A university robotics workshop needs a small four-wheeled rover with a servo arm for its teaching labs and field courses. Students drive it by radio with a view ahead, carry an instrument on its deck, and pick samples off the floor or out of grass with a gripper. It builds the rovers itself, a batch each term, and repairs them between classes, so one person must be able to lift a rover, swap its battery without opening the electronics, and reach worn parts with hand tools.

The rover works indoors and on rough ground. It turns on the spot in narrow rooms. Wheels, battery and electronics meet dust, mud and spray; the arm is used only when dry. The arm lifts, moves and sets down, then rests folded; it isn't asked to hold a load at full stretch. The gripper must be able to point steeply down and turn about its own axis.

The instruments exist already. Their plates take M5 screws on a grid of 18 mm across by 15 mm along the rover.

| Target or limit | Value |
|---|---|
| Rovers built a year | 50 |
| Footprint, arm folded | within 500 × 500 mm |
| Mass, ready to run | at most 10 kg |
| Load on the deck | 5 kg |
| Arm's reach from its upright axis | at least 600 mm |
| Load in the gripper | 250 g |
| Width of gripped objects | up to 40 mm |
| Grip, both fingers together | 10 N |
| Uneven ground, all wheels touching | one wheel 100 mm above the others |
| Slope, fully loaded | 15° |
| Clearance under the body | at least 90 mm |
| Speed on the level | at least 0.2 m/s |
| Running time, mixed work | 3 h |
| Wheels, battery, electronics | IP65 |

## Design

**What the ground and the arm ask**

I allow 8.75 kg for the rover. With 5 kg on deck and 0.25 kg in the gripper it weighs 14 kg, or 137 N. A 15° slope asks 137 × sin 15° = 35 N; with 5% rolling drag that is 42 N, or 42 × 0.0625 / 4 = 0.66 Nm at each 125 mm wheel. Turning on the spot is harder, since the tyres scrub sideways. With friction of 0.6, a wheelbase of 304 mm and a track of 358 mm, each wheel needs about 1.1 Nm.

The arm's worst case is fully stretched and loaded. The payload alone gives 2.45 N × 0.664 m = 1.6 Nm at the shoulder; with the links I estimate 4.8 Nm.

**Keeping four wheels down without springs**

A rigid chassis leaves a wheel in the air on the 100 mm block. Springs keep contact, but the deck then sways whenever the arm reaches out. I choose two rockers, one each side, coupled so that they turn opposite ways and the body takes their mean angle. The block tilts one rocker by asin(100/304) = 19°, so each moves 9.6° against the body. Stops at 14° leave room.

A bevel differential would do the coupling, but it would fill the middle of the body. A see-saw bar behind the axis, with a ball-ended rod to each rocker, needs only a slot. The rods stand 71.5 mm behind the rocker axis and 145.5 mm from the middle, so 14° at the rocker is under 7° at the bar, where two screw heads stop it.

Each rocker is a 5 mm 5052 plate bolted to a 20 × 40 profile. The plate would run into the tyre, so its legs step 20 mm inward and pass the tyre's flank with 3 mm to spare. The rocker turns on polymer bushes on a 10 mm stub axle. If one side took all 137 N, the bending at the axle's root would be 137 × 55 = 7.5 Nm, or 77 MPa. A threefold shock makes 230 MPa, against a yield of 600 MPa for hardened and tempered 420 steel. The corner at its flange is drawn sharp; it needs a radius, and a fatigue sum.

**Wheels that don't hang on a gearbox**

A gearmotor rated 1 Nm at 40 rpm, with 1.4 Nm for short, covers the evenly loaded slope continuously and the turn briefly. Mounting the wheel on its 6 mm shaft would put every kerb into the gearbox. Instead the motor lies in a fixed 34 mm aluminium tube, and the hub runs round that tube on two 6805 bearings. The tyre's middle plane falls between their centres. An acetal slider floats 0.5 mm each way between shaft and hub, so the shaft passes only torque. A lipped shaft seal, O-rings and a wire grommet close the drive. The mount's screws run through the tube's wall, so their threads need sealant.

**An arm with two motors where it matters**

Pointing the gripper and turning it takes five axes: waist, shoulder, elbow, wrist pitch and roll. A sixth, in the forearm, would add mass far out for no task in the brief.

| Axis | Needed, estimated | Held for long | Stall at 12 V |
|---|---|---|---|
| Waist, on 15° | 1.2 Nm | 0.82 Nm | 4.1 Nm |
| Shoulder | 4.8 Nm | 1.64 Nm | 8.2 Nm |
| Elbow | 2.3 Nm | 1.64 Nm | 8.2 Nm |
| Wrist pitch | 0.6 Nm | 0.82 Nm | 4.1 Nm |
| Roll | near zero, load on axis | 0.3 Nm | 1.5 Nm |

One strong servo at the shoulder would stall at 4.1 Nm, below the 4.8 Nm needed. The shoulder therefore gets a pair, and the elbow too, to double what it can hold for long: horns inward, with two 2 mm aluminium cheeks gripping the beam between them. The elbow sits 50 mm off the upper beam's axis, so the folded beams lie 30 mm apart.

At the waist, the servo's own bearing would have to carry the tipping moment. A bought slewing ring of 40 × 88 × 12 mm carries it, and a floating acetal cross passes the torque, so ring and servo need no exact centring.

**Fingers that slide instead of swing**

Swinging fingers change their angle with the object's width. Here a two-ended crank pulls two carriages along a slotted 10 mm rail, and the faces stay parallel. The grasp lies 28 mm ahead of the rail, which tends to cock the carriages; a steel key in each guides it over 39 mm. With 0.3 Nm at the crank and friction of 0.15, I estimate 5.7 N for each finger at mid stroke, where the linkage gives least. At a friction of 0.3 on the object, 2 × 5.7 × 0.3 = 3.4 N holds the 2.45 N load.

**A dry box, a battery that comes out, and leads that move**

A cross beam on the rocker axis and two rails carry the deck. The electronics hang in a sealed box in front; the battery is a separate sealed module at the tail, held by three M5 screws, with a plug that draws out through the bulkhead. Its lower corners are cut back where the rear motors rise.

The pack gives 11.1 V through a 20 A fuse and the lit power button. All servos stalled take 6 × 2.3 + 2 × 1.4 = 16.6 A, and the wheels 5.6 A at rated load, so software must not ask for both at once. Seven fused branches feed the arm.

Six leads cross the waist in a flat loom, clamped on both sides of a free loop that allows ±180°. Four of them go on in the upper beam's slot and two of those in the forearm's, with loops at elbow, pitch and roll. Wheel leads pass through the side cones behind the axle.

**Making fifty a year**

No mould earns its keep at this number. Shells and arm joints are printed in PETG, with faces to print on; those that keep water out need sealing with clear paint, which the parts list still lacks. Most plates are laser-cut 5052, and beams are sawn 6063 profile. Hubs, tubes and axles are turned, with bearing seats cut in one chucking where they must align. Servos, gearmotors, computer, camera, bearings, ring, seals, tyres and rod ends are bought.

**Putting it together and getting back in**

The cross beam takes the axles and the electronics box, then deck, rear cover and battery. Each rocker is built up with its two drives and screwed to its hub; the wheels follow, and the rods level the deck. The arm goes on as base, upper arm, forearm, wrist and gripper. The nose lid closes last: two hooks and two screws, with camera ribbon and fan lead long enough to lay it down ahead. Hand tools reach the worn parts: four M3 screws free a wheel, then two M5 its drive.

**Check against the brief**

- Yearly volume: met in method; no piece needs a mould.
- Footprint: met. The tyres span 429 × 428 mm; the folded elbow's leads reach about 20 mm further back.
- Mass: 8.75 kg estimated, which leaves 1.25 kg for the stronger gearmotors, brakes, box and hood asked for below; to be weighed. One person can lift 10 kg.
- Deck: built for 50 N, to be load-tested. The holes match the grid, but it is usable only in part: the arm's base leaves about 109 mm of free deck behind it, shared with two leads, and over the last 46 mm the battery module leaves no room for nuts. Ahead of that, nuts go on with the rear cover off. A tall instrument also keeps the arm from folding flat. Do the workshop's instruments fit there?
- Reach: met, 664 mm. With shoulder at 65°, elbow −14° and wrist 12°, the gripper points 63° down, free to roll ±180°, and the fingertips' lower edges are about 17 mm above the floor; some two degrees more at the shoulder brings them down.
- Payload: to be tested; at full stretch a short lift takes an estimated 4.8 of the shoulder's 8.2 × 11.1 / 12 = 7.6 Nm on this pack, and each 100 g of brake at the elbow adds 0.98 N × 0.25 m = 0.25 Nm. Beyond about a third of its reach the arm exceeds its lasting torque and mustn't dwell.
- Object width: met, 48 mm between the open faces.
- Grip: 11.4 N estimated at the weakest point; to be tested.
- Uneven ground: met, 9.6° of 14° used. Climbing a sheer block that high takes about 34 N × 0.0625 m = 2.1 Nm at the wheel, or 2.3 Nm if the rover grows to 10 kg, beyond its 1.4 Nm; if the workshop needs that, the new gearmotors must give it.
- Slope: not shown for a load at the tail, where the deck is free. Shared evenly, it takes 0.66 Nm of 1 Nm, or 0.66 × 15.25 / 14 = 0.72 Nm if the rover grows to 10 kg; rear wheels driving alone would need twice that. Their share, and the margin against tipping, must be worked out from the centre of mass. Turning on the spot, fully loaded, exceeds the rating briefly. On a very grippy floor it is missed, and narrow rooms don't allow a wider turn: at 10 kg and a friction of 1 each wheel needs 1.1 × 15.25 / 14 / 0.6 = 2 Nm, and the gearmotors give 1.4 Nm for short. They must give 2 Nm for short and keep their 40 rpm; a type that fits the motor tube has still to be found.
- Clearance: met, 107 mm under the body. The wheel mounts hang lower, at 40 mm.
- Speed: met, 40 rpm × π × 0.125 m = 0.26 m/s at 12 V, or 0.24 m/s at 11.1 V.
- Radio and view ahead: drawn, with an antenna on deck and a camera in the nose; range and picture are to be tested.
- Running time: to be tested; 64 Wh over 3 h allows 21 W on average, which must also hold the brakes open.
- IP65: to be tested for wheels, battery module and electronics box. Missed by the arm's power board, the USB adapter beside it and the servos, which ride along unsealed and need a cover in spray. Board and adapter need a gasketed box with sealed lead entries, and the rover a waterproof hood over its folded arm.

Some more weak spots remain. The servos have no brakes, so the arm sinks when power is cut, and the tail button is the only stop. Shoulder, elbow and, as the arm can swing downhill, waist need brakes with spring-set locking pins, lighter and thriftier than friction brakes, that hold the loaded arm without power, and the driver a fail-safe radio stop that cuts wheels and arm. The wheels have no brakes either, so a stopped rover can roll downhill; they need such brakes too, to hold it without power, fully loaded, on the 15° slope. The motor tubes are full, so these go at the hubs; whether all seven fit is to be checked. The model that follows has none of the changes asked for here and above; it needs them all before release. The waist's cross has about 0.2° of play, some 2 mm at full reach, so accurate picks should approach from one side.

design.py (build123d, millimetres) builds the pieces and their assembly, and ends with product, the parts list, where each made piece names the folder of its shop programs. Part 1 of 5:

FILE: design.py
"""Four-wheeled rocker rover with a five-axis servo arm and a rail gripper."""
from collections import defaultdict
from functools import cache
from math import acos, cos, degrees, dist, radians, sin, sqrt

from build123d import *


# Rover sizes: x forward, y to its left, z up from the floor. A "station" is a distance outward from its middle plane.

# ---- Pose: each arm joint's angle from home (upper arm upright, forearm level)
WAIST, SHOULDER, ELBOW, PITCH, ROLL, CRANK_ANGLE = -17, 65, -14, 12, 8, 15
LIMITS = {"waist": (-180, 180), "shoulder": (-108, 114), "elbow": (-123, 92), "wrist pitch": (-100, 123), "wrist roll": (-180, 180)}

# ---- Fasteners
CLEAR = {2: 2.2, 2.2: 2.7, 2.5: 2.7, 3: 3.4, 4: 4.5, 5: 5.5}
PITCHES = {2: 0.4, 2.5: 0.45, 3: 0.5, 4: 0.7, 5: 0.8}
HEADS = {  # across, high, key
    "ISO4762": {2: (3.8, 2, 1.5), 2.5: (4.5, 2.5, 2), 3: (5.5, 3, 2.5), 4: (7, 4, 3), 5: (8.5, 5, 4)},
    "ISO7380": {2.5: (4.7, 1.4, 1.5), 3: (5.7, 1.65, 2), 4: (7.6, 2.2, 2.5), 5: (9.5, 2.75, 3)},
    "ISO10642": {2.5: (5.6, 1.55, 1.5), 3: (6.72, 1.86, 2), 4: (8.96, 2.48, 2.5)},
    "TAPPING": {2.2: (4.2, 1.8, 1.5)},
}
INSERTS, INSERT_HOLES = {2.5: 4, 3: 4, 4: 6, 5: 7}, {2.5: 3.5, 3: 4, 4: 5.6, 5: 6.4}  # brass heat-set inserts: lengths, and their maker's holes
SINK_M5, PILOT_D, LEAD_IN = 10.5, 1.8, 0.5  # counterbore for an M5 button head, pilot for a 2.2 tapping screw, chamfer
WIDE_WASHER_T, WASHER_M4_T, WASHER_M3_T = 1.2, 0.8, 0.5
WALL, NUT_GRIP = 3, 4  # an M5 x 10 that clamps 4 runs right through its T-nut
WIRE_SEAL_HOLE, ENTRY_HOLE = 8, 20  # for a motor's bare wires; for leads with their plugs on (XT60, XH-6, USB A)
SEAL_WASHERS, WASHER_T, SEAL_LIP = {4: 8, 5: 9}, 1, 1.2  # bonded seals: outside diameters, steel ring, free rubber lip
SLEEVES = {4: (6, 9, 8.2, 1), 5: (10, 3.2, 14, 2)}  # their metal seats: shank across and long, flange across and thick
SLEEVE_PLAY, BOND = 0.3, 0.2  # round the screw; room for the epoxy
SUPPLY_D, BATTERY_WIRE_D, BUS_D = 6, 2.8, 2.4  # supply leads of 2 x 1.5 mm2, single wires of 1.5 mm2, servo leads of 3 x 0.35 mm2
LEAD_D, COAX_D, WIRE_D, RIBBON_T = 3.5, 1.5, 1.1, 0.5  # wheel and USB leads, antenna lead, motor wires, camera ribbon

# ---- Slotted profiles: 20 series, slot 6, for M5 T-nuts; 10 series, slot 3
CELL, CORE_BORE, END_THREAD = 20, 4.2, 12
SLOT = [(3.1, 10), (3.1, 8.2), (5.5, 8.2), (5.5, 6.6), (2.4, 3.5)]  # half a slot: across, out from the cell's centre
VOID = [(6.5, 2.4), (2.7, 6.2), (2.7, 8.2)]  # a quarter of the 20 x 40 profile's middle void
RAIL, RAIL_LENGTH = 10, 100
RAIL_SLOT = [(1.55, 5), (1.55, 4), (2.8, 4), (2.8, 3.5), (1.4, 2.1)]

# ---- Frame and deck
PIVOT_Z, DECK_Z, DECK_T = 155, 198, 3
BODY_TOP = DECK_Z - DECK_T
CROSS_HALF, BAR_BEAM_X, BAR_BEAM_HALF, FRAME_RAIL_Y = 116, -45, 82, 72
DECK_FRONT, DECK_LENGTH, DECK_WIDTH = 108, 299, 183
GRID_X, GRID_Y, GRID_FIRST, GRID_ROWS, GRID_COLUMNS = 15, 18, 90, 19, 9  # payload grid
DECK_BOX_X, DECK_REAR_X = 45, -120
ARM_BOLT_FRONT, ARM_BOLT_REAR, ARM_BOLT_Y, CLINCH_HOLE = 100, -15, 36, 6.4
ANTENNA_AT, ANTENNA_LEAN, ANTENNA_HOLE = (-30, -54), 15, 6.5
USB_AT, USB_HOLE, ARM_LEAD_AT = (-120, 36), 12.2, (-120, 0)

# ---- Body shells. Rows: x, half width, bottom, top, corner radius
BODY = (102, 107, 202, 24)
BOX_ROOM, COVER_ROOM = (97, 112, 190, 19), (99, 110, 192, 21)
BOX_REAR, BOX_FRONT, COVER_REAR = CELL / 2, 70, -145
NOSE = [(BOX_FRONT, *BODY), (85, *BODY), (100, 100.5, 108, 202, 25), (112, 96, 110, 200, 26), (121, 86, 114, 195, 27), (126, 70, 122, 186, 26)]
NOSE_ROOM = [(BOX_FRONT - 1, *BOX_ROOM), (85, *BOX_ROOM), (100, 96, 112, 190, 20), (110, 92, 114, 190, 22), (117, 83, 118, 188, 23), (121, 69, 126, 182, 22)]
CHIN = [(124, 188), (115, 145), (96, 112), (84, 106)]  # x, z of the camera face and the facets under it
TAIL_MOUTH = COVER_REAR - WALL  # the battery's lid lies between its box and the rear cover
TAIL = [(TAIL_MOUTH, *BODY), (-163, 101, 108, 201, 24), (-180, 96, 113, 197, 22), (-192, 87, 121, 192, 17)]
TAIL_ROOM = [(TAIL_MOUTH, *BOX_ROOM), (-163, *BOX_ROOM), (-178, 93, 116, 190, 19), (-189, 85, 123, 186, 15)]
FACET_START, FACET_FULL, FACET_DEEP = -146, -159, 26  # the tail's lower corners are cut back at 45 degrees: x of the ramp's ends, depth from the sharp corner
GASKET_OUT, GASKET_W, GASKET_T, GROOVE_DEPTH = 3.6, 2.2, 2, 1.4
LID_SCREWS, LID_SINK_D, LID_PLAY = [(-68, 123), (68, 123)], 8.5, 0.4  # y, z of the nose lid's screws; its play under the deck
LID_HOOKS, HOOK_Z, HOOK_W, HOOK_BARB, CATCH_T, LID_SLIDE = (-48, 48), 185, 8, 5, 4, 5.5  # the lid slides sideways behind two hooks
FAN_AT, FAN, FAN_T, FAN_HOLES = (74, -58, 155), 40, 10, [(-16, 16), (16, -16)]  # 40 mm fan, holes on 32 x 32
BOX_BOLTS = [(y, PIVOT_Z + z) for y in (-50, 50) for z in (-CELL / 2, CELL / 2)]
WHEEL_ENTRY, SUPPLY_ENTRY = (40, 123.5), (-6, 123.5)  # y, z of the box's two grommets
GROMMETS = {  # diameter and place of each lead in a grommet
    "Wheel grommet": [(LEAD_D, p) for p in ((-3.5, -2.5), (3.5, -2.5), (3.5, 2.5), (-3.5, 2.5))],
    "Supply grommet": [(SUPPLY_D, (-3.5, 0)), (LEAD_D, (3.5, -3)), (COAX_D, (4.5, 2.5))],
    "Deck grommet": [(SUPPLY_D, (0, 0))],
}
CAMERA_AT, CAMERA_TILT, BEZEL, BEZEL_T, WINDOW, CAMERA_HOLES, CAMERA_DEPTH = (117, 0, 155), 12, 36, 6, 24, 28, 16
CAMERA_GASKET = 34  # of the lid gasket's foam, in a recess as deep as its groove
BOARD_Z, BOARD_T, BOARD_H = 156.5, 1.6, 56
COMPUTER_AT, COMPUTER_L = (36, -47.5, BOARD_Z - 1), 85
MOUTH_BOSS, COMPUTER_SLIDE = 10, 34  # the lid's bosses and hooks stand only at the box's mouth; the computer slides sideways behind them
COMPUTER_HOLES = [(u, v) for u in (-39, 19) for v in (-24.5, 24.5)]  # Raspberry Pi, 58 x 49
CONTROL_AT, CONTROL_L = (22, 51, BOARD_Z), 78
CONTROL_HOLES = [(u, v) for u in (-35.5, 35.5) for v in (-24.5, 24.5)]
MOTOR_PORTS, BATTERY_PORT, COMPUTER_PORT, FAN_PORT = [(u, -16) for u in (-22, -7, 8, 23)], (-30, 15.5), (-20, 23.5), (35, -8)  # sockets on the control board
COVER_BOLT_Y, WHEEL_LEAD_X, LEAD_WAY = 68, -26, (13, 16)  # the wheel leads' way through cover and cone takes their plugs
PACK, PACK_Z = (38, 70, 57), 153  # six 18650 cells
TAIL_BOLTS = [(-FRAME_RAIL_Y, BODY_TOP - CELL / 2), (FRAME_RAIL_Y, BODY_TOP - CELL / 2), (0, 116)]
BATTERY_SCREWS, TAIL_RIB = [(side * y, z) for side in (-1, 1) for y, z in ((60, 113), (38, 189))], 15
BUTTON_AT, CHARGE_AT, OUTLET_AT = (58, 155), (-58, 155), (76, 134)
OUTLET_D, OUTLET_DEEP, OUTLET_FLANGE, OUTLET_NOSE, OUTLET_PLUG, OUTLET_WAY = 17, 18, 2, 10, 42, 28  # the battery's socket, its plug, and their hole in the bulkhead
DRAINS = [(x, y) for x in (-120, -20) for y in (-40, 40)]
CONE = [(102.3, 50, 36), (114, 45, 33.5), (128, 37, 29), (140, 28, 24), (148.5, 21, 19.5)]  # station, half length, half height
CONE_BOLT = 109.5

# ---- Rockers and differential
AXLE_D, AXLE_FLANGE_D, AXLE_FLANGE_T, AXLE_SINK, AXLE_LENGTH = 10, 34, 8, 5.3, 36.2
BUSH_D, BUSH_FLANGE_D, BUSH_FLANGE_T = 12, 15, 1
PIVOT_START, PIVOT_D, PIVOT_FLANGE_D, PIVOT_FLANGE_T, PIVOT_PILOT_D, PIVOT_RECESS, PIVOT_BOLT_R = 125, 22, 38, 6.5, 18, 5, 14.5
ROCKER_FACE, ROCKER_T, ROCKER_BEAM_LENGTH, ROCKER_SWING = 161, 5, 200, 14
ROCKER_STRIP, ROCKER_NUT_X, ROCKER_SINK, ROCKER_SINK_D = 14, 46, 6.5, 9
LEG_TOP, LEG_KNEE, LEG_FOOT = (46, 80), (88, 124), 18  # x of a leg's edges at its two bends; the foot's half width
JOGGLE, JOGGLE_ANGLE, JOGGLE_R, JOGGLE_START = 20, 40, 5, 16
JOGGLE_RUN = (JOGGLE - (2 * JOGGLE_R + ROCKER_T) * (1 - cos(radians(JOGGLE_ANGLE)))) / sin(radians(JOGGLE_ANGLE))
JOGGLE_DROP = (2 * JOGGLE_R + ROCKER_T) * sin(radians(JOGGLE_ANGLE)) + JOGGLE_RUN * cos(radians(JOGGLE_ANGLE))
BAR_Z, BAR_T, BAR_W, BAR_STOP_Y = PIVOT_Z - CELL / 2, 5, 16, 65
BAR_FOOT_D, BAR_FOOT_T, BAR_HUB_D, BAR_SEAT_D, BAR_HUB_LENGTH, END_PLAY = 20, 2, 20, 16, 20, 0.2  # the hub's bushes lie on both sides of the rods' plane
BAR_BELLY, BAR_BELLY_Y = 18, 85  # the bar deepens toward its pivot
BAR_FACE = BAR_BEAM_X - CELL / 2 - BAR_FOOT_T - BUSH_FLANGE_T
ROD_LENGTH, ROD_END_LENGTH, BALL_W, ROD_SPACER, BAR_SPACER = 52, 21, 7, 7, 5
ROD_X, ROD_Y = BAR_FACE - BAR_T - BAR_SPACER - BALL_W / 2, ROCKER_FACE - ROCKER_T - ROD_SPACER - BALL_W / 2
BAR_PATH = [(0, 0), (98, 0), (114, 50), (133, 54), (ROD_Y, PIVOT_Z + ROD_LENGTH - BAR_Z)]

# ---- Wheel drives, by stations
WHEEL_X, TRACK, TYRE_D, TYRE_W, BEAD_D = 152, 358, 125, 70, 80
AXLE_Z = TYRE_D / 2
TREAD = [(0.8, 62.5, 10.5, 62.3), (12, 62.2, 21.5, 61.4), (23, 61.2, 31.5, 58)]  # each row of lugs: z and radius of its two edges
LUGS, CARCASS = 28, [(43, 32), (49, 34.9), (55.5, 32), (58.8, 24), (60.1, 12)]  # radius and z of the wall under the tread
TUBE_START, TUBE_D, TUBE_BORE, SEAL_START, SEAL_D, JOURNAL_START, MOTOR_FACE, TUBE_END = 97, 34, 22.25, 152, 28, 161, 185, 191
BEARING, BEARING_SPACER = (25, 37, 7), 11  # 6805
JOURNAL_D, BEARING_SEAT = BEARING[0] - 0.01, BEARING[1] - 0.02  # g6 under the standing ring, N7 round the turning one
CLIP_START, CLIP_T, CLIP_GROOVE_D = JOURNAL_START + 2 * BEARING[2] + BEARING_SPACER, 1.2, 23.9  # DIN 471 25
MOTOR_D, MOTOR_LENGTH, MOTOR_PILOT_D, MOTOR_BOLT_R, SHAFT_D, SHAFT_FLAT, FLAT_START, SHAFT_LENGTH = 22, 72, 10, 8.5, 6, 2.5, 10, 18
HUB_START, HUB_END, HUB_D, HUB_LIP_D, HUB_BOLT_R, SEAL_SEAT = 153, 197, 48, 34, 21.25, 5
TORQUE_START, TORQUE_T, TORQUE_PLATE, SET_SCREW = MOTOR_FACE + FLAT_START, 6, (18, 14, 2.5), 6  # long, wide, corner radius
SLIDER, SLIDER_T, SLIDER_FLOAT, SLIDER_END_PLAY = (26, 21, 3.5), 8, 0.5, 0.3  # the Oldham coupling's slider; how far it floats each way
HUB_CAP_START, HUB_CAP_ROOM, HUB_CAP_WALL, HUB_RING_AT, HUB_RING_D, HUB_RING_W = CLIP_START + 0.1, 32, 2.4, 191, 34, 2.65
HUB_CAP_FLOOR = TORQUE_START + SLIDER_T + 2 * SLIDER_END_PLAY
HUB_CAP_END = HUB_CAP_FLOOR + HUB_CAP_WALL
RIM_START, RIM_END, RIM_WALL, RIM_CUP_START, SPOKE_START, SPOKES = 148, 210, 2.5, 180, 191, 6
LIMITER_D, LIMITER_LENGTH = 5, 4  # steel sleeves through the rim's web take its screws' clamp load
MOUNT_START, MOUNT_END, MOUNT_W, MOUNT_SCREWS = 123, 150, 44, (128.5, 141.5)
MOUNT_BOLT_UP, MOUNT_BOLT_X, FOOT_EDGE = 30.5, 11, 7  # the wheel unit's two M5 holes
MOUNT_FACE, WHEEL_SOCKET_H = ROCKER_FACE - ROCKER_T - JOGGLE, 10
CAP_T, CAP_BOLT_R, CAP_RING_D, CAP_RING_AT, WIRE_R = 3, 14, 20, 3, 1.8

# ---- Servos, Dynamixel X430: the front face at z = 0, the horn above it, the tail toward +x
SERVO_HEAD, SERVO_TAIL, SERVO_W, SERVO_T, SERVO_THREAD = 11.25, 35.25, 28.5, 34, 4
SERVO_LEVELS, SERVO_SIDE_X, SERVO_END_Y = (-11, -23), (4, 28), (-8, 8)
SERVO_CORNERS = [(x, y) for x in (-8, 32) for y in (-11, 11)]
SOCKET_X, SOCKET_W, SOCKET_DEEP, SOCKET_HIGH = 16, 11, 5, 13
HORN_D, HORN_T, HORN_SUNK, HORN_BOLT_R, HORN_PILOT = 20.5, 2, 1.6, 8, 8

# ---- Arm base, from the deck up, about the waist axis
ARM_X, WAIST_Z, SHOULDER_Z = 43, 72, 39
SUPPORT_T, SUPPORT_FRONT, SUPPORT_REAR, SUPPORT_W = 4, 64, -65, 120
POST_H, POST_R, TOP_T = 45, 38, 3
RING_D, RING_SPLIT, RING_BORE, RING_H, RING_BOLT_R = 88, 62, 40, 12, 26
TOP_Z = SUPPORT_T + POST_H
RING_Z = TOP_Z + TOP_T
TURRET_FLANGE_D, TURRET_FLANGE_T, TURRET_PILOT_D, TURRET_BORE, TURRET_SPIGOT = 64, 3, 36, 10, 3
DOG_D, DOG_STEM, DOG_SEAT, DOG_LENGTH, DOG_SINK_D = 38, 4, 5, 7.5, 4.2
CROSS_WEB, TONGUE_H, TONGUE_PLAY, WAY_W, WAY_DEEP = 2.2, 2.3, 0.03, 5, 2.5  # the waist's Oldham cross, and the two slots that it slides in
CRADLE_Z = RING_Z + RING_H + TURRET_FLANGE_T
SHROUD = [(SUPPORT_T, 104, 108, 27), (25, 100, 101, 33), (46, 98, 98, 42), (CRADLE_Z - 1, 97, 97, 48)]  # z, length, width, corner radius
SHROUD_WALL, SHROUD_BOLTS = 2.5, [(x, y) for x in (-36, 36) for y in (-38, 38)]
HOOD_FRONT, HOOD_REAR, HOOD_W, HOOD_TOP, HOOD_WALL, HOOD_GAP = -66, -125, 92, 38, 2, 0.3  # the power hub's cover, behind the shroud
HOOD_X = (HOOD_FRONT + HOOD_REAR) / 2
HUB_BOARD_Y, HUB_BOARD, HUB_BOARD_HOLE, HUB_BOARD_LIFT = -9, (50, 66), 3.2, SUPPORT_T + 8
HUB_BOARD_SCREWS, HOOD_SCREWS = [(-21, -29), (21, 29)], [(-21, 29), (21, -29)]  # the cover's screws hold two of the board's corners
BRANCHES = ("right shoulder", "right elbow", "wrist pitch", "waist", "roll and gripper", "left elbow", "left shoulder", "adapter")
BUS_PORTS = {name: (15.5, (k - 3.5) * 6.2) for k, name in enumerate(BRANCHES)}  # on the power hub
ADAPTER_Y, ADAPTER, ADAPTER_HOLES, ADAPTER_USB, ADAPTER_BUS = 34, (48, 15, 18), (-14, 14), 12, 11
CRADLE_D, TOWER_T = 98, 3
CLAMP, CLAMP_T, CLAMP_BOLT_Y, CLAMP_GAP = (8, 28.6), 5, 11, 2.2  # two bars pinch the six leads that cross the waist
BASE_CLAMP_X, BASE_CLAMP_Z, TURRET_CLAMP_X, TURRET_CLAMP_Z = -55, 48, -37, 2.6

# ---- Arm links
UPPER_ARM, ELBOW_OFFSET, FOREARM, WRIST = 250, 50, 250, 65
CHEEK_T, CHEEK_R, CHEEK_LENGTH, CHEEK_BOLTS = 2, 11.25, 51, (28, 43)
PAIR_Y = CELL / 2 + CHEEK_T + HORN_T  # the front faces of a servo pair
BEAM_START, UPPER_BEAM_END, FOREARM_BEAM_END = 13, 261, 207
ROOT_NOSE, ROOT_END, ROOT_W, ROOT_H, ROOT_SEAT = -11, 60, 27, 29, 5
TAIL_WALL, TAIL_LIP = 4.5, 8.5  # between a servo's tail and its screw heads; the lips that locate it
HOUSING_REAR, HOUSING_CREST, HOUSING_H, HOUSING_BACK, HOUSING_FOOT, HOUSING_BOLTS = -11, 4, 36, 16, 3.5, (-5.5, 5.5)
HOUSING_BEVEL, SADDLE_T, SADDLE_DEEP = (10, 8), 4, 5  # the outer rear corner; the lips that straddle the beam
BLOCK_START, BLOCK_W, BLOCK_H, BLOCK_BOLTS, BLOCK_SEAT, BLOCK_OUTLET = 183, 39, 37, (189, 201), 15, (198, 206)
PLUG_W, SLOT_LEAD, LEAD_PITCH = 10, 6.9, 2.5  # room for a bus plug; the leads lie side by side in a beam's slot, so far from its axis
GUARD_T, GUARD_R, GUARD_FRONT, GUARD_TONGUE, GUARD_PLAY = 3, 6, 6, 10, 0.2  # the cap on the upper beam; x of its front rounding's centre
TIE_X, TIE_W, TIE_T, TIE_BAR = 3, 2.5, 1, 1.8  # the cable tie on that cap, and the bar that it goes round
PLATE_T, PLATE_Y, SPACER_HOLE = 2, SERVO_T / 2 + HORN_T, 3.5  # the seats leave the screws' heads a land on the plate
PLATE_OUTLINE = [(0, -11.25), (55.5, 0, 3), (55.5, 31.5, 3), (37.5, 31.5, 3), (24, 10, 28), (0, 10)]  # the hollow upper edge passes under the pitch servo's lead
PLATE_WINDOW = [(17, -2), (31, 1), (31, 14)]

# ---- Gripper, from the roll horn's face
BRACKET_T, BRACKET_TAB, BRACKET_TAB_W, BRACKET_SEAT, SHIM_T = 7, 3.5, 16.8, 5, 2
CARRIER_X, CARRIER_T, CASE_SCREW = BRACKET_T + SHIM_T + SERVO_T, 3, 45
CARRIER_OUTLINE = [(14.25, 35.25, 2), (17, 25, 20), (27, 13, 20), (53, 6, 5), (53, -5, 4), (15, -13.5, 20)]  # half: y, z, corner radius
RAIL_X, RAIL_POST_Y, RAIL_POST_H, RAIL_PLAY = 66, 46, 15, (0.6, 0.4)  # play along the tool, where the keys guide, and across it
CRANK_R, CRANK_HUB, CRANK_ARM, CRANK_T, CRANK_END_R = 15, 2.8, 5.8, 7, 4  # heights above the horn
CRANK_PAD = [(10.3, 3), (2, 10)]
LINK, LINK_T, LINK_W, LINK_BOW, LINK_PIN_D, LINK_PLAY = 24, 2, 6, 6.5, 4, 0.15
PIN_OFFSET = 14  # from a finger's gripping face to its pin
PIN_Y = CRANK_R * cos(radians(CRANK_ANGLE)) + sqrt(LINK**2 - (CRANK_R * sin(radians(CRANK_ANGLE)))**2)
CRANK_SHUT = degrees(acos((PIN_OFFSET**2 + CRANK_R**2 - LINK**2) / (2 * PIN_OFFSET * CRANK_R)))
FINGER_W, FINGER_T, FINGER_WEB, FINGER_HEEL, FINGER_STEP, FINGER_TIP, FINGER_BOLT_Z = 29, 14, 4.5, -8, 7, 40, 10.5
KEY_T, KEY_RUN, KEY_BAR, KEY_TAB, KEY_TOP = 2.5, (-14, 25), (2.4, 4.9), (2, 13), 7.2  # a finger's key: along the rail from the gripping face, and out from its axis
GRASP = 94
CARRIAGE_LUG = CARRIER_X + HORN_T + CRANK_ARM + LINK_T + 2 * LINK_PLAY - RAIL_X

AXES = {"x": (1, 0, 0), "y": (0, 1, 0), "z": (0, 0, 1)}
CUT = Mode.SUBTRACT


# ======== Features that many pieces share

def across(axis, at):
    """The sketch plane square to an axis; it carries the other two coordinates in their usual order."""
    return {"x": Plane.YZ.offset(at), "y": Plane.XZ.offset(-at), "z": Plane.XY.offset(at)}[axis]


def prism(sketch, axis, start, end, mode=Mode.ADD):
    """Extrudes a sketch along an axis, from start to end."""
    extrude(across(axis, min(start, end)) * sketch, amount=abs(end - start), dir=AXES[axis], mode=mode)


def rounds(d, points):
    with BuildSketch() as sketch:
        with Locations(*points):
            Circle(d / 2)
    return sketch.sketch


def outline(points):
    """A polygon; a third number rounds that corner."""
    with BuildSketch() as sketch:
        area = sum(a[0] * b[1] - b[0] * a[1] for a, b in zip(points, [*points[1:], points[0]]))
        Polygon(*[p[:2] for p in (points if area > 0 else points[::-1])], align=None)
        for x, y, r in (p for p in points if len(p) == 3):
            fillet(sketch.vertices().sort_by_distance((x, y, 0))[0], r)
    return sketch.sketch


def pad(u0, u1, v0, v1, r=0):
    """A rectangle between its limits, with round corners if r is given."""
    with BuildSketch() as sketch:
        with Locations(((u0 + u1) / 2, (v0 + v1) / 2)):
            RectangleRounded(abs(u1 - u0), abs(v1 - v0), r) if r else Rectangle(abs(u1 - u0), abs(v1 - v0))
    return sketch.sketch


def oblong(long, wide, r=0):
    return pad(-long / 2, long / 2, -wide / 2, wide / 2, r)


def square(side, r=0):
    return oblong(side, side, r)


def bosses(axis, start, end, d, points=((0, 0),)):
    prism(rounds(d, points), axis, start, end)


def holes(axis, start, end, d, points=((0, 0),)):
    prism(rounds(d, points), axis, start, end, CUT)


def tapped(axis, face, way, d, deep, points=((0, 0),)):
    """Blind threads; the tap drill goes three pitches further."""
    holes(axis, face, face + way * deep, d, points)
    holes(axis, face, face + way * (deep + 3 * PITCHES[d]), d - PITCHES[d], points)


def insert_holes(axis, face, way, d, points, deep=None):
    """For heat-set inserts, with a lead-in that takes the melt."""
    hole = INSERT_HOLES[d]
    holes(axis, face, face + way * (deep or INSERTS[d] + 1), hole, points)
    for point in points:
        loft([across(axis, face) * rounds(hole + 2 * LEAD_IN, [point]), across(axis, face + way * LEAD_IN) * rounds(hole, [point])], mode=CUT)


def countersinks(d, points, thickness, face=0):
    """Through holes for ISO 10642 screws whose heads lie in the face at z = face."""
    head, way = HEADS["ISO10642"][d][0], 1 if face == 0 else -1
    holes("z", 0, thickness, CLEAR[d], points)
    for x, y in points:
        with Locations(Plane((x, y, face), z_dir=(0, 0, way))):
            Cone(head / 2, 0, head / 2, align=(Align.CENTER, Align.CENTER, Align.MIN), mode=CUT)


def turned(profile, mode=Mode.ADD):
    """Revolves an outline of diameters and heights about z."""
    revolve(Plane.XZ * outline([(d / 2, z) for d, z in profile]), Axis.Z, mode=mode)


def groove(root, d, start, width):
    turned([(root, start), (d, start), (d, start + width), (root, start + width)], CUT)


def circle_of(r, count, first=0):
    return [(round(r * cos(radians(first + k * 360 / count)), 6), round(r * sin(radians(first + k * 360 / count)), 6)) for k in range(count)]


def mirrored(half):
    """A whole outline from the half that lies at positive first coordinates."""
    return [*half, *[(-u, *rest) for u, *rest in reversed(half)]]


def section(half_width, bottom, top, r):
    return pad(-half_width, half_width, bottom, top, r)


def lofted(rows, mode=Mode.ADD):
    loft([across("x", x) * section(*sizes) for x, *sizes in rows], mode=mode)


def beam_socket(mouth, floor, play):
    """A pocket along x for a 20 x 20 beam, with a lead-in."""
    prism(square(CELL + play), "x", mouth, floor, CUT)
    loft([across("x", mouth) * square(CELL + play + 2 * LEAD_IN), across("x", mouth + LEAD_IN * (1 if floor > mouth else -1)) * square(CELL + play)], mode=CUT)


def hexagon(across_flats):
    with BuildSketch() as sketch:
        RegularPolygon(across_flats / 2, 6, major_radius=False)
    return sketch.sketch


HORN_BOLTS = circle_of(HORN_BOLT_R, 4)


def horn_holes(start, end, pilot=0.2):
    """The Dynamixel horn's face: four M2 screws on a 16 circle, and its 8 mm pilot."""
    holes("z", start, end, CLEAR[2], HORN_BOLTS)
    holes("z", start, end, HORN_PILOT + pilot)


# ======== Profiles

def profile_section(cells):
    """20 x 20 or 20 x 40, slot 6; the long side lies along x."""
    centres = [0] if cells == 1 else [-CELL / 2, CELL / 2]
    with BuildSketch() as sketch:
        RectangleRounded(cells * CELL, CELL, 1.5)
        for x in centres:
            for angle in (0, 180, *((90, 270) if cells == 1 else (90,) if x < 0 else (270,))):
                with Locations(Location((x, 0), angle)):
                    add(outline(mirrored(SLOT)), mode=CUT)
        add(rounds(CORE_BORE, [(x, 0) for x in centres]), mode=CUT)
        if cells == 2:
            add(outline(mirrored([*[(u, -v) for u, v in reversed(VOID)], *VOID])), mode=CUT)
    return sketch.sketch


BEAMS = {  # cells, length, tapped ends, places of the cross holes along it, their screws
    "cross_beam": (2, 2 * CROSS_HALF, (0, 1), (), 5),
    "bar_beam": (2, 2 * BAR_BEAM_HALF, (), (), 5),
    "frame_rail": (1, BOX_REAR - COVER_REAR - WALL, (1,), (BOX_REAR, BOX_REAR - BAR_BEAM_X), 5),
    "rocker_beam": (2, ROCKER_BEAM_LENGTH, (), (ROCKER_BEAM_LENGTH / 2 - PIVOT_BOLT_R, ROCKER_BEAM_LENGTH / 2 + PIVOT_BOLT_R), 5),
    "upper_beam": (1, UPPER_BEAM_END - BEAM_START, (0,), [UPPER_ARM - BEAM_START + z for z in HOUSING_BOLTS], 4),
    "forearm_beam": (1, FOREARM_BEAM_END - BEAM_START, (0,), (), 5),
}


def core_bores(cells):
    return [(0, 0)] if cells == 1 else [(-CELL / 2, 0), (CELL / 2, 0)]


def beam(cells, length, ends, cross, bolt):
    with BuildPart() as part:
        extrude(profile_section(cells), length)
        for end in ends:
            holes("z", end * length, end * length + (1 - 2 * end) * END_THREAD, 5, core_bores(cells))
        if cross:
            holes("x", -CELL, CELL, CLEAR[bolt], [(0, z) for z in cross])
    return part.part


@cache
def make_cross_beam():
    return beam(*BEAMS["cross_beam"])


@cache
def make_bar_beam():
    return beam(*BEAMS["bar_beam"])


@cache
def make_frame_rail():
    return beam(*BEAMS["frame_rail"])


@cache
def make_rocker_beam():
    with BuildPart() as part:
        add(beam(*BEAMS["rocker_beam"]))
        # The hub's screws bear on the core, below the slot's lips
        holes("x", CELL - ROCKER_SINK, CELL, ROCKER_SINK_D, [(0, z) for z in BEAMS["rocker_beam"][3]])
    return part.part


@cache
def make_upper_beam():
    return beam(*BEAMS["upper_beam"])


@cache
def make_forearm_beam():
    return beam(*BEAMS["forearm_beam"])


def rail_section():
    with BuildSketch() as sketch:
        RectangleRounded(RAIL, RAIL, 0.5)
        with PolarLocations(0, 4):
            add(outline(mirrored(RAIL_SLOT)), mode=CUT)
    return sketch.sketch


RAIL_CENTRE_D, RAIL_CENTRE_DEEP = 2, 4


@cache
def make_finger_rail():
    with BuildPart() as part:
        extrude(rail_section(), RAIL_LENGTH)
        holes("z", 0, RAIL_CENTRE_DEEP, RAIL_CENTRE_D)  # an extrusion die leaves no void so small, so the ends are drilled
        holes("z", RAIL_LENGTH - RAIL_CENTRE_DEEP, RAIL_LENGTH, RAIL_CENTRE_D)
    return part.part


# ======== Body

ARM_BOLTS = [(x, y) for x in (ARM_BOLT_REAR, ARM_BOLT_FRONT) for y in (-ARM_BOLT_Y, ARM_BOLT_Y)]
DECK_SPECIAL = {ANTENNA_AT: ANTENNA_HOLE, USB_AT: USB_HOLE, ARM_LEAD_AT: ENTRY_HOLE, **dict.fromkeys(ARM_BOLTS, CLINCH_HOLE)}
DECK_GRID = [(GRID_FIRST - row * GRID_X, (column - GRID_COLUMNS // 2) * GRID_Y) for row in range(GRID_ROWS) for column in range(GRID_COLUMNS)]


@cache
def make_deck():
    with BuildPart() as part:
        prism(pad(DECK_FRONT - DECK_LENGTH, DECK_FRONT, -DECK_WIDTH / 2, DECK_WIDTH / 2, 12), "z", 0, DECK_T)
        holes("z", 0, DECK_T, CLEAR[5], [p for p in DECK_GRID if all(dist(p, point) > (d + CLEAR[5]) / 2 + DECK_T for point, d in DECK_SPECIAL.items())])
        for point, d in DECK_SPECIAL.items():
            holes("z", 0, DECK_T, d, [point])
    return part.part


def deck_recess(start, end, play=0):
    prism(pad(-BODY[0] - 1, BODY[0] + 1, BODY_TOP - play, BODY[2] + 5), "x", start, end, CUT)


def edge_slots(points, width):
    """From each point up or down, to beyond the body's nearer edge."""
    with BuildSketch() as sketch:
        for y, z in points:
            add(rounds(width, [(y, z)]))
            add(pad(y - width / 2, y + width / 2, z, BODY[2] + 5 if z > PIVOT_Z else BODY[1] - 5))
    return sketch.sketch


def mouth(out, screws):
    """The opening of a sealed box, grown by out; it passes inside the ribs of the screws."""
    half, bottom, top, r = BOX_ROOM
    with BuildSketch() as sketch:
        add(section(half + out, bottom - out, top + out, r + out))
        if screws:
            add(edge_slots(screws, TAIL_RIB - 2 * out), mode=CUT)
    return sketch.sketch


def gasket_ring(play=0, screws=()):
    with BuildSketch() as sketch:
        add(mouth(GASKET_OUT + play, screws))
        add(mouth(GASKET_OUT - GASKET_W - play, screws), mode=CUT)
    return sketch.sketch


def board_points(at, pattern):
    return [(at[1] + u, at[2] + v) for u, v in pattern]


@cache
def make_electronics_box():
    floor, bottom, roof, back_face = BOX_REAR + WALL, BOX_ROOM[1], BOX_ROOM[2], BOX_FRONT - MOUTH_BOSS
    with BuildPart() as part:
        prism(section(*BODY), "x", BOX_REAR, BOX_FRONT)
        deck_recess(BOX_REAR, BOX_FRONT)
        prism(section(*BOX_ROOM), "x", floor, BOX_FRONT, CUT)
        prism(gasket_ring(0.1), "x", BOX_FRONT - GROOVE_DEPTH, BOX_FRONT, CUT)
        # Bosses for the lid's and the deck's screws, on ramps that print unsupported; they end short of the boards and their sockets
        for y, z in LID_SCREWS:
            top = z + 5
            prism(outline([(y - 6, bottom - 1), (y + 6, bottom - 1), (y + 6, top, 4), (y - 6, top, 4)]), "x", back_face + bottom - top, BOX_FRONT)
            prism(outline([(back_face + bottom - top, bottom), (back_face, top), (back_face + bottom - top, top)]), "y", y - 6, y + 6, CUT)
        for y in (-FRAME_RAIL_Y, FRAME_RAIL_Y):
            prism(outline([(DECK_BOX_X - 12.5, roof + 1), (DECK_BOX_X - 7, roof - 4.5), (DECK_BOX_X + 7, roof - 4.5), (DECK_BOX_X + 7, roof + 1)]), "y", y - 6, y + 6)
        insert_holes("x", BOX_FRONT, -1, 4, LID_SCREWS)
        insert_holes("z", BODY_TOP, -1, 5, [(DECK_BOX_X, y) for y in (-FRAME_RAIL_Y, FRAME_RAIL_Y)])
        # Hooks for the lid's upper edge; their ramps draw it onto the gasket
        for y in LID_HOOKS:
            back, throat, seat = y - HOOK_W / 2, y + HOOK_W / 2, BOX_FRONT + CATCH_T
            prism(outline([(back_face + HOOK_Z - roof - 1, roof + 1), (back_face, HOOK_Z), (BOX_FRONT, HOOK_Z), (BOX_FRONT, roof + 1)]), "y", back, throat)
            prism(outline([(BOX_FRONT, back), (seat + HOOK_BARB, back), (seat + HOOK_BARB, throat + HOOK_BARB), (seat + 1, throat + HOOK_BARB),
                           (seat, throat + HOOK_BARB / 2), (seat, throat), (BOX_FRONT, throat)]), "z", HOOK_Z, roof - LID_PLAY)
        # Posts for the computer and the control board
        for at, pattern in ((COMPUTER_AT, COMPUTER_HOLES), (CONTROL_AT, CONTROL_HOLES)):
            bosses("x", floor, at[0], 6, board_points(at, pattern))
            holes("x", at[0] - 6, at[0], PILOT_D, board_points(at, pattern))
        holes("x", BOX_REAR, floor, SLEEVES[5][0] + BOND, BOX_BOLTS)
        holes("x", BOX_REAR, floor, ENTRY_HOLE, [WHEEL_ENTRY, SUPPLY_ENTRY])
    return part.part


def sleeve_outside(d):
    shank, long, flange, thick = SLEEVES[d]
    return [(shank - LEAD_IN, 0), (shank, LEAD_IN / 2), (shank, long), (flange, long), (flange, long + thick)]


def sleeve(d):
    """Bedded in epoxy, which seals it to the print. Its flange is the bonded seal's seat, and its shank takes the clamp load past the plastic."""
    with BuildPart() as part:
        turned([(d + SLEEVE_PLAY, 0), *sleeve_outside(d), (d + SLEEVE_PLAY, sleeve_outside(d)[-1][1])])
    return part.part


@cache
def make_box_sleeve():
    return sleeve(5)


@cache
def make_lid_sleeve():
    return sleeve(4)


@cache
def make_lid_gasket():
    with BuildPart() as part:
        extrude(gasket_ring(), GASKET_T)
    return part.part


CAMERA = Plane(CAMERA_AT, x_dir=(0, 1, 0), z_dir=(cos(radians(CAMERA_TILT)), 0, -sin(radians(CAMERA_TILT))))
CAMERA_BOLTS = [(u * CAMERA_HOLES / 2, v * CAMERA_HOLES / 2) for u in (-1, 1) for v in (-1, 1)]


def chin(inset):
    """What the camera face and the facets under it take off the nose."""
    line = [(x - inset, z + inset / 2) for x, z in CHIN]
    return outline([*line, (line[-1][0], 90), (140, 90), (140, line[0][1])])


@cache
def make_nose_lid():
    fan_posts, fan_seat = board_points(FAN_AT, FAN_HOLES), FAN_AT[0] + FAN_T
    nuts = [(ARM_BOLT_FRONT - 16, ARM_BOLT_FRONT + 5.5, y - 5.5 - LID_SLIDE, y + 5.5) for y in (-ARM_BOLT_Y, ARM_BOLT_Y)]
    with BuildPart() as room:
        lofted(NOSE_ROOM)
        prism(chin(WALL + 1), "y", -BODY[0] - 1, BODY[0] + 1, CUT)
        # What stands inside the lid: screw bosses, catches, the fan's posts, the floors of two pockets and the camera's seat
        holes("x", BOX_FRONT - 1, 120, 14, LID_SCREWS)
        for y in LID_HOOKS:
            prism(pad(y + HOOK_W / 2 + LID_PLAY, y + 3 * HOOK_W / 2, HOOK_Z, BODY_TOP), "x", BOX_FRONT - 1, BOX_FRONT + CATCH_T, CUT)
        holes("x", fan_seat, 125, 6, fan_posts)
        for x0, _, y0, y1 in nuts:
            prism(outline([(x0 - 4, BOX_ROOM[2]), (x0 - 2, BOX_ROOM[2] - 2), (125, BOX_ROOM[2] - 2), (125, BODY_TOP), (x0 - 4, BODY_TOP)]), "y", y0 - WALL, y1 + WALL, CUT)
        extrude(CAMERA.offset(-7) * square(BEZEL + 6, 4), 10, mode=CUT)
        extrude(CAMERA.offset(-CAMERA_DEPTH) * rounds(6, CAMERA_BOLTS), CAMERA_DEPTH, mode=CUT)
    with BuildPart() as part:
        lofted(NOSE)
        prism(chin(0), "y", -BODY[0] - 1, BODY[0] + 1, CUT)
        deck_recess(BOX_FRONT, DECK_FRONT + 0.5, LID_PLAY)
        add(room.part, mode=CUT)
        holes("x", BOX_FRONT, 120, SLEEVES[4][0] + BOND, LID_SCREWS)
        holes("x", BOX_FRONT + SLEEVES[4][1] - BOND, 120, LID_SINK_D, LID_SCREWS)
        holes("x", fan_seat, fan_seat + 11, PILOT_D, fan_posts)
        for limits in nuts:  # the lid comes off under the arm's front nuts
            prism(pad(*limits, 5), "z", BODY_TOP - 3.6, BODY_TOP, CUT)
        extrude(CAMERA.offset(-BEZEL_T / 2) * square(BEZEL + 0.4, 4.2), BEZEL_T, mode=CUT)
        extrude(CAMERA.offset(-BEZEL_T / 2) * square(CAMERA_GASKET + 0.4, 2.7), -GROOVE_DEPTH, mode=CUT)
        extrude(CAMERA * square(WINDOW - 3, 3), -CAMERA_DEPTH, mode=CUT)
        extrude(CAMERA * rounds(CLEAR[2.2], CAMERA_BOLTS), -CAMERA_DEPTH, mode=CUT)
    return part.part


WINDOW_T = 2


@cache
def make_camera_bezel():
    with BuildPart() as part:
        extrude(square(BEZEL, 4), BEZEL_T)
        chamfer(part.edges().group_by(Axis.Z)[-1], 1)
        prism(square(WINDOW - 3, 1.5), "z", 0, BEZEL_T, CUT)
        loft([across("z", WINDOW_T + 1) * square(WINDOW - 3, 1.5), across("z", BEZEL_T) * square(WINDOW + 1, 2.5)], mode=CUT)
        prism(square(WINDOW + 0.4, 2.2), "z", 0, WINDOW_T, CUT)
        holes("z", 0, BEZEL_T - 1, PILOT_D, CAMERA_BOLTS)
    return part.part


@cache
def make_camera_window():
    with BuildPart() as part:
        extrude(square(WINDOW, 2), WINDOW_T)
    return part.part


@cache
def make_camera_gasket():
    with BuildPart() as part:
        extrude(square(CAMERA_GASKET, 2.5), GASKET_T)
        prism(square(WINDOW - 3, 3), "z", 0, GASKET_T, CUT)
        holes("z", 0, GASKET_T, 2, CAMERA_BOLTS)
    return part.part


def lead_way():
    wide, high = LEAD_WAY
    return pad(-wide / 2, wide / 2, -high / 2, high / 2, 3)


@cache
def make_rear_cover():
    beam_bottom, side = PIVOT_Z - CELL, BODY[0] + 1
    bolts = [(BAR_BEAM_X, y) for y in (-COVER_BOLT_Y, COVER_BOLT_Y)]
    with BuildPart() as part:
        prism(section(*BODY), "x", COVER_REAR, BOX_REAR)
        prism(section(*COVER_ROOM), "x", COVER_REAR + WALL, BOX_REAR, CUT)
        deck_recess(COVER_REAR, BOX_REAR)
        prism(pad(-BAR_BEAM_HALF - 3, BAR_BEAM_HALF + 3, PIVOT_Z, BODY_TOP), "x", COVER_REAR + WALL, BOX_REAR, CUT)
        # Notches for the cross beam and the differential bar, and the wheel leads' way out
        prism(pad(-CELL / 2 - 0.5, BOX_REAR, beam_bottom - 0.5, BODY_TOP), "y", -side, side, CUT)
        prism(pad(BAR_FACE - BAR_T - 2, BAR_FACE + 2, BAR_Z - 23, BODY_TOP + 5, 3), "y", -side, side, CUT)
        prism(Pos(WHEEL_LEAD_X, PIVOT_Z) * lead_way(), "y", -side, side, CUT)
        # Posts up to the bar beam
        bosses("z", COVER_ROOM[1] - 1, beam_bottom, 15, bolts)
        holes("z", BODY[1], beam_bottom, CLEAR[5], bolts)
        holes("z", BODY[1], beam_bottom - NUT_GRIP, SINK_M5, bolts)
        for x, y in bolts:  # a gable over each counterbore, which is printed lying
            prism(outline([(x + 3.6, y - 3.8), (x + 6.2, y - 1.2), (x + 6.2, y + 1.2), (x + 3.6, y + 3.8)]), "z", BODY[1], beam_bottom - NUT_GRIP, CUT)
        holes("z", BODY[1], COVER_ROOM[1], 4, DRAINS)
        # Bulkhead: the battery's screws, and the hole that its plug is drawn out through
        bosses("x", COVER_REAR, COVER_REAR + 15, 13, TAIL_BOLTS[2:])
        insert_holes("x", COVER_REAR, 1, 5, TAIL_BOLTS[2:], 13)
        holes("x", COVER_REAR, COVER_REAR + WALL, CLEAR[5], TAIL_BOLTS[:2])
        holes("x", COVER_REAR, COVER_REAR + WALL, OUTLET_WAY, [OUTLET_AT])
    return part.part


TAIL_END, TAIL_SEAT, TAIL_SCREWS = TAIL[-1][0], TAIL_MOUTH - 5, TAIL_BOLTS + BATTERY_SCREWS


def tail_facets(wall):
    """Behind the gasket's flange, both lower corners make room for the rear motors' caps and wires, which rise there with the rockers."""
    ramp = outline([(FACET_START + wall, wall), (FACET_FULL + wall, FACET_DEEP + wall), (TAIL_END - 1, FACET_DEEP + wall), (TAIL_END - 1, wall)])
    for side in (-1, 1):
        corner = Plane((0, side * BODY[0], BODY[1]), x_dir=(1, 0, 0), z_dir=(0, -1, -side))
        extrude(corner * ramp, amount=FACET_DEEP + wall, both=True, mode=CUT)


@cache
def make_battery_box():
    deep, wide, high = PACK
    pocket = lambda out: pad(-wide / 2 - out, wide / 2 + out, PACK_Z - high / 2 - out, PACK_Z + high / 2 + out)
    with BuildPart() as room:
        lofted(TAIL_ROOM)
        tail_facets(WALL)
        prism(pocket(2.3), "x", TAIL_END, TAIL_MOUTH, CUT)
        prism(edge_slots(TAIL_SCREWS, TAIL_RIB), "x", TAIL_END, TAIL_MOUTH, CUT)
    with BuildPart() as part:
        lofted(TAIL)
        tail_facets(0)
        deck_recess(TAIL_END, TAIL_MOUTH, LID_PLAY)
        add(room.part, mode=CUT)
        prism(pocket(0.3), "x", TAIL_MOUTH - deep - 0.2, TAIL_MOUTH, CUT)
        prism(pad(-wide / 2 - 3, wide / 2 + 3, PACK_Z - 12, PACK_Z + 12), "x", TAIL_MOUTH - deep + 6, TAIL_MOUTH, CUT)
        # Every screw stays outside the gasket
        prism(gasket_ring(0.1, TAIL_SCREWS), "x", TAIL_MOUTH - GROOVE_DEPTH, TAIL_MOUTH, CUT)
        insert_holes("x", TAIL_MOUTH, -1, 3, BATTERY_SCREWS, 6)
        holes("x", TAIL_END, TAIL_MOUTH, CLEAR[5], TAIL_BOLTS)
        holes("x", TAIL_END, TAIL_SEAT, SINK_M5, TAIL_BOLTS)
        prism(edge_slots(TAIL_BOLTS[2:], SINK_M5), "x", TAIL_END, TAIL_SEAT, CUT)
        holes("x", TAIL_END, TAIL_END + WALL, 19.3, [BUTTON_AT])
        holes("x", TAIL_END, TAIL_END + WALL, 8.3, [CHARGE_AT])
    return part.part


@cache
def make_battery_lid():
    """x and y are the rover's y and z; the face at z = 0 lies on the gasket."""
    with BuildPart() as part:
        extrude(section(*BODY), WALL)
        prism(pad(-BODY[0], BODY[0], BODY_TOP - LID_PLAY, BODY[2]), "z", 0, WALL, CUT)
        holes("z", 0, WALL, CLEAR[5], TAIL_BOLTS)
        holes("z", 0, WALL, OUTLET_D + 0.3, [OUTLET_AT])
        countersinks(3, BATTERY_SCREWS, WALL, WALL)
    return part.part


@cache
def make_battery_gasket():
    with BuildPart() as part:
        extrude(gasket_ring(0, TAIL_SCREWS), GASKET_T)
    return part.part


LEAD_RISE = 32  # the wheel leads climb through the side cones at this angle

def side_cone(side):
    """z runs outward from the body's side; y is upright."""
    root = CONE[0][0]
    with BuildPart() as part:
        for station, half_length, half_height in CONE:
            with BuildSketch(Plane.XY.offset(station - root)):
                Ellipse(half_length, half_height)
        loft()
        # Socket on the cross beam, room for axle and hub
        prism(pad(-CELL / 2 - 0.2, CELL / 2 + 0.2, -CELL - 0.1, CELL + 0.1), "z", 0, CROSS_HALF - root, CUT)
        holes("z", 0, PIVOT_START - root, AXLE_FLANGE_D + 1)
        holes("z", 0, CONE[-1][0] - root, PIVOT_D + 1.5)
        holes("y", -CONE[0][2], 0, CLEAR[5], [(0, CONE_BOLT - root)])
        holes("y", -CONE[0][2], -CELL - NUT_GRIP, SINK_M5, [(0, CONE_BOLT - root)])
        # The wheel leads' way, behind the axle; its mouth opens to the rear
        climb = Plane((-side * WHEEL_LEAD_X, 0, 0), x_dir=(1, 0, 0), z_dir=(0, sin(radians(LEAD_RISE)), cos(radians(LEAD_RISE))))
        extrude(climb.offset(-8) * lead_way(), 64, mode=CUT)
        extrude(climb.offset(20) * pad(0, side * CELL, -LEAD_WAY[1] / 2, LEAD_WAY[1] / 2), 36, mode=CUT)
    return part.part


@cache
def make_left_side_cone():
    return side_cone(1)


@cache
def make_right_side_cone():
    return side_cone(-1)


# ======== Rockers and differential

AXLE_SHANK = AXLE_D - 0.03  # running fit in the polymer bushes
AXLE_OUTSIDE = [(AXLE_SHANK - 2 * LEAD_IN, AXLE_LENGTH), (AXLE_SHANK, AXLE_LENGTH - LEAD_IN), (AXLE_SHANK, AXLE_FLANGE_T),
                (AXLE_FLANGE_D - 2 * LEAD_IN, AXLE_FLANGE_T), (AXLE_FLANGE_D, AXLE_FLANGE_T - LEAD_IN), (AXLE_FLANGE_D, 0)]
AXLE_THREAD, AXLE_SINK_D = 11, 9


@cache
def make_pivot_axle():
    with BuildPart() as part:
        turned([(0, AXLE_LENGTH), *AXLE_OUTSIDE, (0, 0)])
        tapped("z", AXLE_LENGTH, -1, 5, AXLE_THREAD)
        holes("z", 0, AXLE_FLANGE_T, CLEAR[5], core_bores(2))
        holes("z", AXLE_FLANGE_T - AXLE_SINK, AXLE_FLANGE_T, AXLE_SINK_D, core_bores(2))
    return part.part


PIVOT_FACE, PIVOT_PILOT_H, PIVOT_RECESS_D, PIVOT_BOLTS = ROCKER_FACE - ROCKER_T - PIVOT_START, 3, 15.5, circle_of(PIVOT_BOLT_R, 2)
PIVOT_FLANGE, PIVOT_TOP, PIVOT_FLOOR = PIVOT_FACE - PIVOT_FLANGE_T, PIVOT_FACE + PIVOT_PILOT_H, PIVOT_FACE - PIVOT_RECESS
PIVOT_NECK = [(PIVOT_D - 2 * LEAD_IN, 0), (PIVOT_D, LEAD_IN), (PIVOT_D, PIVOT_FLANGE), (PIVOT_FLANGE_D - 2 * LEAD_IN, PIVOT_FLANGE), (PIVOT_FLANGE_D, PIVOT_FLANGE + LEAD_IN)]
PIVOT_PILOT = [(PIVOT_PILOT_D - 2 * LEAD_IN, PIVOT_TOP), (PIVOT_PILOT_D, PIVOT_TOP - LEAD_IN), (PIVOT_PILOT_D, PIVOT_FACE), (PIVOT_FLANGE_D - 2 * LEAD_IN, PIVOT_FACE), (PIVOT_FLANGE_D, PIVOT_FACE - LEAD_IN)]
PIVOT_WELL = [(PIVOT_RECESS_D, PIVOT_TOP), (PIVOT_RECESS_D, PIVOT_FLOOR), (BUSH_D + 2 * LEAD_IN, PIVOT_FLOOR), (BUSH_D, PIVOT_FLOOR - LEAD_IN)]
PIVOT_MOUTH = [(BUSH_D + 2 * LEAD_IN, 0), (BUSH_D, LEAD_IN)]


@cache
def make_pivot_hub():
    with BuildPart() as part:
        turned([*PIVOT_NECK, *PIVOT_PILOT[::-1], *PIVOT_WELL, *PIVOT_MOUTH[::-1]])
        holes("z", PIVOT_FLANGE, PIVOT_FACE, 5, PIVOT_BOLTS)
    return part.part


FOOT_HOLE_DOWN = PIVOT_Z - AXLE_Z - MOUNT_BOLT_UP


def rocker_head():
    """The rocker plate's top panel, down to its first bends."""
    inner, outer = LEG_TOP
    with BuildSketch() as sketch:
        add(outline(mirrored([(outer, ROCKER_STRIP, 8), (outer, -JOGGLE_START), (inner, -JOGGLE_START), (inner, -ROCKER_STRIP + 2, 2), (PIVOT_FLANGE_D / 2 + 8, -ROCKER_STRIP + 2, 10), (PIVOT_FLANGE_D / 2, -ROCKER_STRIP, 10)])))
        Circle(PIVOT_PILOT_D / 2 + 0.1, mode=CUT)
        add(rounds(CLEAR[5], [(side * x, 0) for side in (-1, 1) for x in (PIVOT_BOLT_R, ROCKER_NUT_X)]), mode=CUT)
        add(rounds(CLEAR[4], [(-ROD_X, 0), (ROD_X, 0)]), mode=CUT)
    return sketch.sketch


def rocker_thigh(side):
    """The slanted panel between a leg's two bends, from y = 0 down."""
    return outline([(side * LEG_TOP[0], 0), (side * LEG_TOP[1], 0), (side * LEG_KNEE[1], -JOGGLE_RUN), (side * LEG_KNEE[0], -JOGGLE_RUN)])


def rocker_foot(side):
    """A leg's lowest panel, from its second bend at y = 0 down."""
    bolts = JOGGLE_START + JOGGLE_DROP - FOOT_HOLE_DOWN
    corners = [(LEG_KNEE[0], 0), (LEG_KNEE[1], 0), (WHEEL_X + LEG_FOOT, bolts + FOOT_EDGE + 1, 6), (WHEEL_X + LEG_FOOT, bolts - FOOT_EDGE, 5), (WHEEL_X - LEG_FOOT - 12, bolts - FOOT_EDGE, 10)]
    with BuildSketch() as sketch:
        add(outline([(side * x, *rest) for x, *rest in corners]))
        add(rounds(CLEAR[5], [(side * WHEEL_X + x, bolts) for x in (-MOUNT_BOLT_X, MOUNT_BOLT_X)]), mode=CUT)
    return sketch.sketch


@cache
def make_rocker_plate():
    """y is upright; the head lies on z = 0 with its outer face, and the legs step inward, toward +z."""
    first = Axis((0, -JOGGLE_START, ROCKER_T + JOGGLE_R), (-1, 0, 0))
    second = Axis((0, -JOGGLE_START - JOGGLE_DROP, JOGGLE - JOGGLE_R), (-1, 0, 0))
    slant = Vector(0, sin(radians(JOGGLE_ANGLE)), cos(radians(JOGGLE_ANGLE)))
    thigh = Plane(first.position - slant * (ROCKER_T + JOGGLE_R), x_dir=(1, 0, 0), z_dir=slant)
    with BuildPart() as part:
        extrude(rocker_head(), ROCKER_T)
        for side in (-1, 1):
            revolve(across("y", -JOGGLE_START) * pad(side * LEG_TOP[0], side * LEG_TOP[1], 0, ROCKER_T), first, JOGGLE_ANGLE)
            extrude(thigh * rocker_thigh(side), ROCKER_T)
            revolve(across("y", -JOGGLE_START - JOGGLE_DROP) * pad(side * LEG_KNEE[0], side * LEG_KNEE[1], JOGGLE, JOGGLE + ROCKER_T), second, JOGGLE_ANGLE)
            extrude(Plane((0, -JOGGLE_START - JOGGLE_DROP, JOGGLE)) * rocker_foot(side), ROCKER_T)
    return part.part


@cache
def make_differential_bar():
    with BuildPart() as part:
        with BuildSketch():
            with BuildLine() as path:
                FilletPolyline(*[(-y, z) for y, z in BAR_PATH[:0:-1]], *BAR_PATH[1:], radius=BAR_W * 0.75)
            make_face(path.wire().offset_2d(BAR_W / 2).edges())
            Circle(BAR_SEAT_D / 2 + 6)
            add(outline([(-BAR_BELLY_Y, 0), (-BAR_BELLY_Y, -BAR_W / 2), (0, -BAR_BELLY, 40), (BAR_BELLY_Y, -BAR_W / 2), (BAR_BELLY_Y, 0)]))
        extrude(amount=BAR_T)
        holes("z", 0, BAR_T, BAR_SEAT_D)
        holes("z", 0, BAR_T, CLEAR[4], [(side * BAR_PATH[-1][0], BAR_PATH[-1][1]) for side in (-1, 1)])
    return part.part


BAR_PIVOT_LENGTH = BAR_FOOT_T + BAR_HUB_LENGTH + 2 * BUSH_FLANGE_T + END_PLAY
BAR_PIVOT_OUTSIDE = [(AXLE_SHANK - 2 * LEAD_IN, BAR_PIVOT_LENGTH), (AXLE_SHANK, BAR_PIVOT_LENGTH - LEAD_IN), (AXLE_SHANK, BAR_FOOT_T),
                     (BAR_FOOT_D - 2 * LEAD_IN, BAR_FOOT_T), (BAR_FOOT_D, BAR_FOOT_T - LEAD_IN), (BAR_FOOT_D, 0)]


@cache
def make_bar_pivot():
    """Its foot spans the beam's slot."""
    with BuildPart() as part:
        turned([(CLEAR[5], BAR_PIVOT_LENGTH), *BAR_PIVOT_OUTSIDE, (CLEAR[5], 0)])
    return part.part


BAR_HUB_SEAT = BAR_SEAT_D + 0.04  # pressed into the bar's reamed hole, up to the shoulder
BAR_HUB_OUTSIDE = [(BAR_HUB_SEAT - 2 * LEAD_IN, 0), (BAR_HUB_SEAT, LEAD_IN), (BAR_HUB_SEAT, BAR_T), (BAR_HUB_D, BAR_T), (BAR_HUB_D, BAR_HUB_LENGTH)]
BAR_HUB_MOUTH = [(d, BAR_HUB_LENGTH - z) for d, z in PIVOT_MOUTH]


@cache
def make_bar_hub():
    with BuildPart() as part:
        turned([*BAR_HUB_OUTSIDE, *BAR_HUB_MOUTH, *PIVOT_MOUTH[::-1]])
    return part.part


# ======== Wheel drives: z runs outward from each piece's inner end, x points up

def from_station(start, profile):
    return [(d, station - start) for d, station in profile]


MOTOR_BOLTS, CAP_BOLTS = circle_of(MOTOR_BOLT_R, 3), circle_of(CAP_BOLT_R, 2)
RIM_BOLTS, HUB_CAP_BOLTS = circle_of(HUB_BOLT_R, 4, 45), circle_of(HUB_BOLT_R, 2)
CAP_THREAD, HUB_THREAD, CLIP_GROOVE_W, MOTOR_SEAT_D = 7, 8, 1.3, MOTOR_PILOT_D + 0.1
TUBE_LENGTH, TUBE_FLOOR, TUBE_GROOVE = TUBE_END - TUBE_START, MOTOR_FACE - TUBE_START, CLIP_START - TUBE_START
TUBE_NOSE = from_station(TUBE_START, [(JOURNAL_D - 2 * LEAD_IN, TUBE_END), (JOURNAL_D, TUBE_END - LEAD_IN), (JOURNAL_D, JOURNAL_START), (SEAL_D - 2 * LEAD_IN, JOURNAL_START),
                                      (SEAL_D, JOURNAL_START - 1), (SEAL_D, SEAL_START), (TUBE_D - 2 * LEAD_IN, SEAL_START), (TUBE_D, SEAL_START - LEAD_IN)])
TUBE_INSIDE = [(TUBE_BORE + 2 * LEAD_IN, 0), (TUBE_BORE, 1), (TUBE_BORE, TUBE_FLOOR), (MOTOR_SEAT_D, TUBE_FLOOR)]


@cache
def make_motor_tube():
    with BuildPart() as part:
        turned([(TUBE_D, 0), *TUBE_INSIDE, (MOTOR_SEAT_D, TUBE_LENGTH), *TUBE_NOSE])
        groove(CLIP_GROOVE_D, BEARING[0], TUBE_GROOVE, CLIP_GROOVE_W)
        holes("z", TUBE_FLOOR, TUBE_LENGTH, CLEAR[2.5], MOTOR_BOLTS)
        holes("y", 0, TUBE_D, 4, from_station(TUBE_START, [(0, station) for station in MOUNT_SCREWS]))
        tapped("z", 0, 1, 3, CAP_THREAD, CAP_BOLTS)
    return part.part


HUB_LENGTH = HUB_END - HUB_START
HUB_OUTSIDE = [(HUB_D - 2 * LEAD_IN, HUB_LENGTH), (HUB_D, HUB_LENGTH - 1), (HUB_D, LEAD_IN), (HUB_D - 2 * LEAD_IN, 0)]
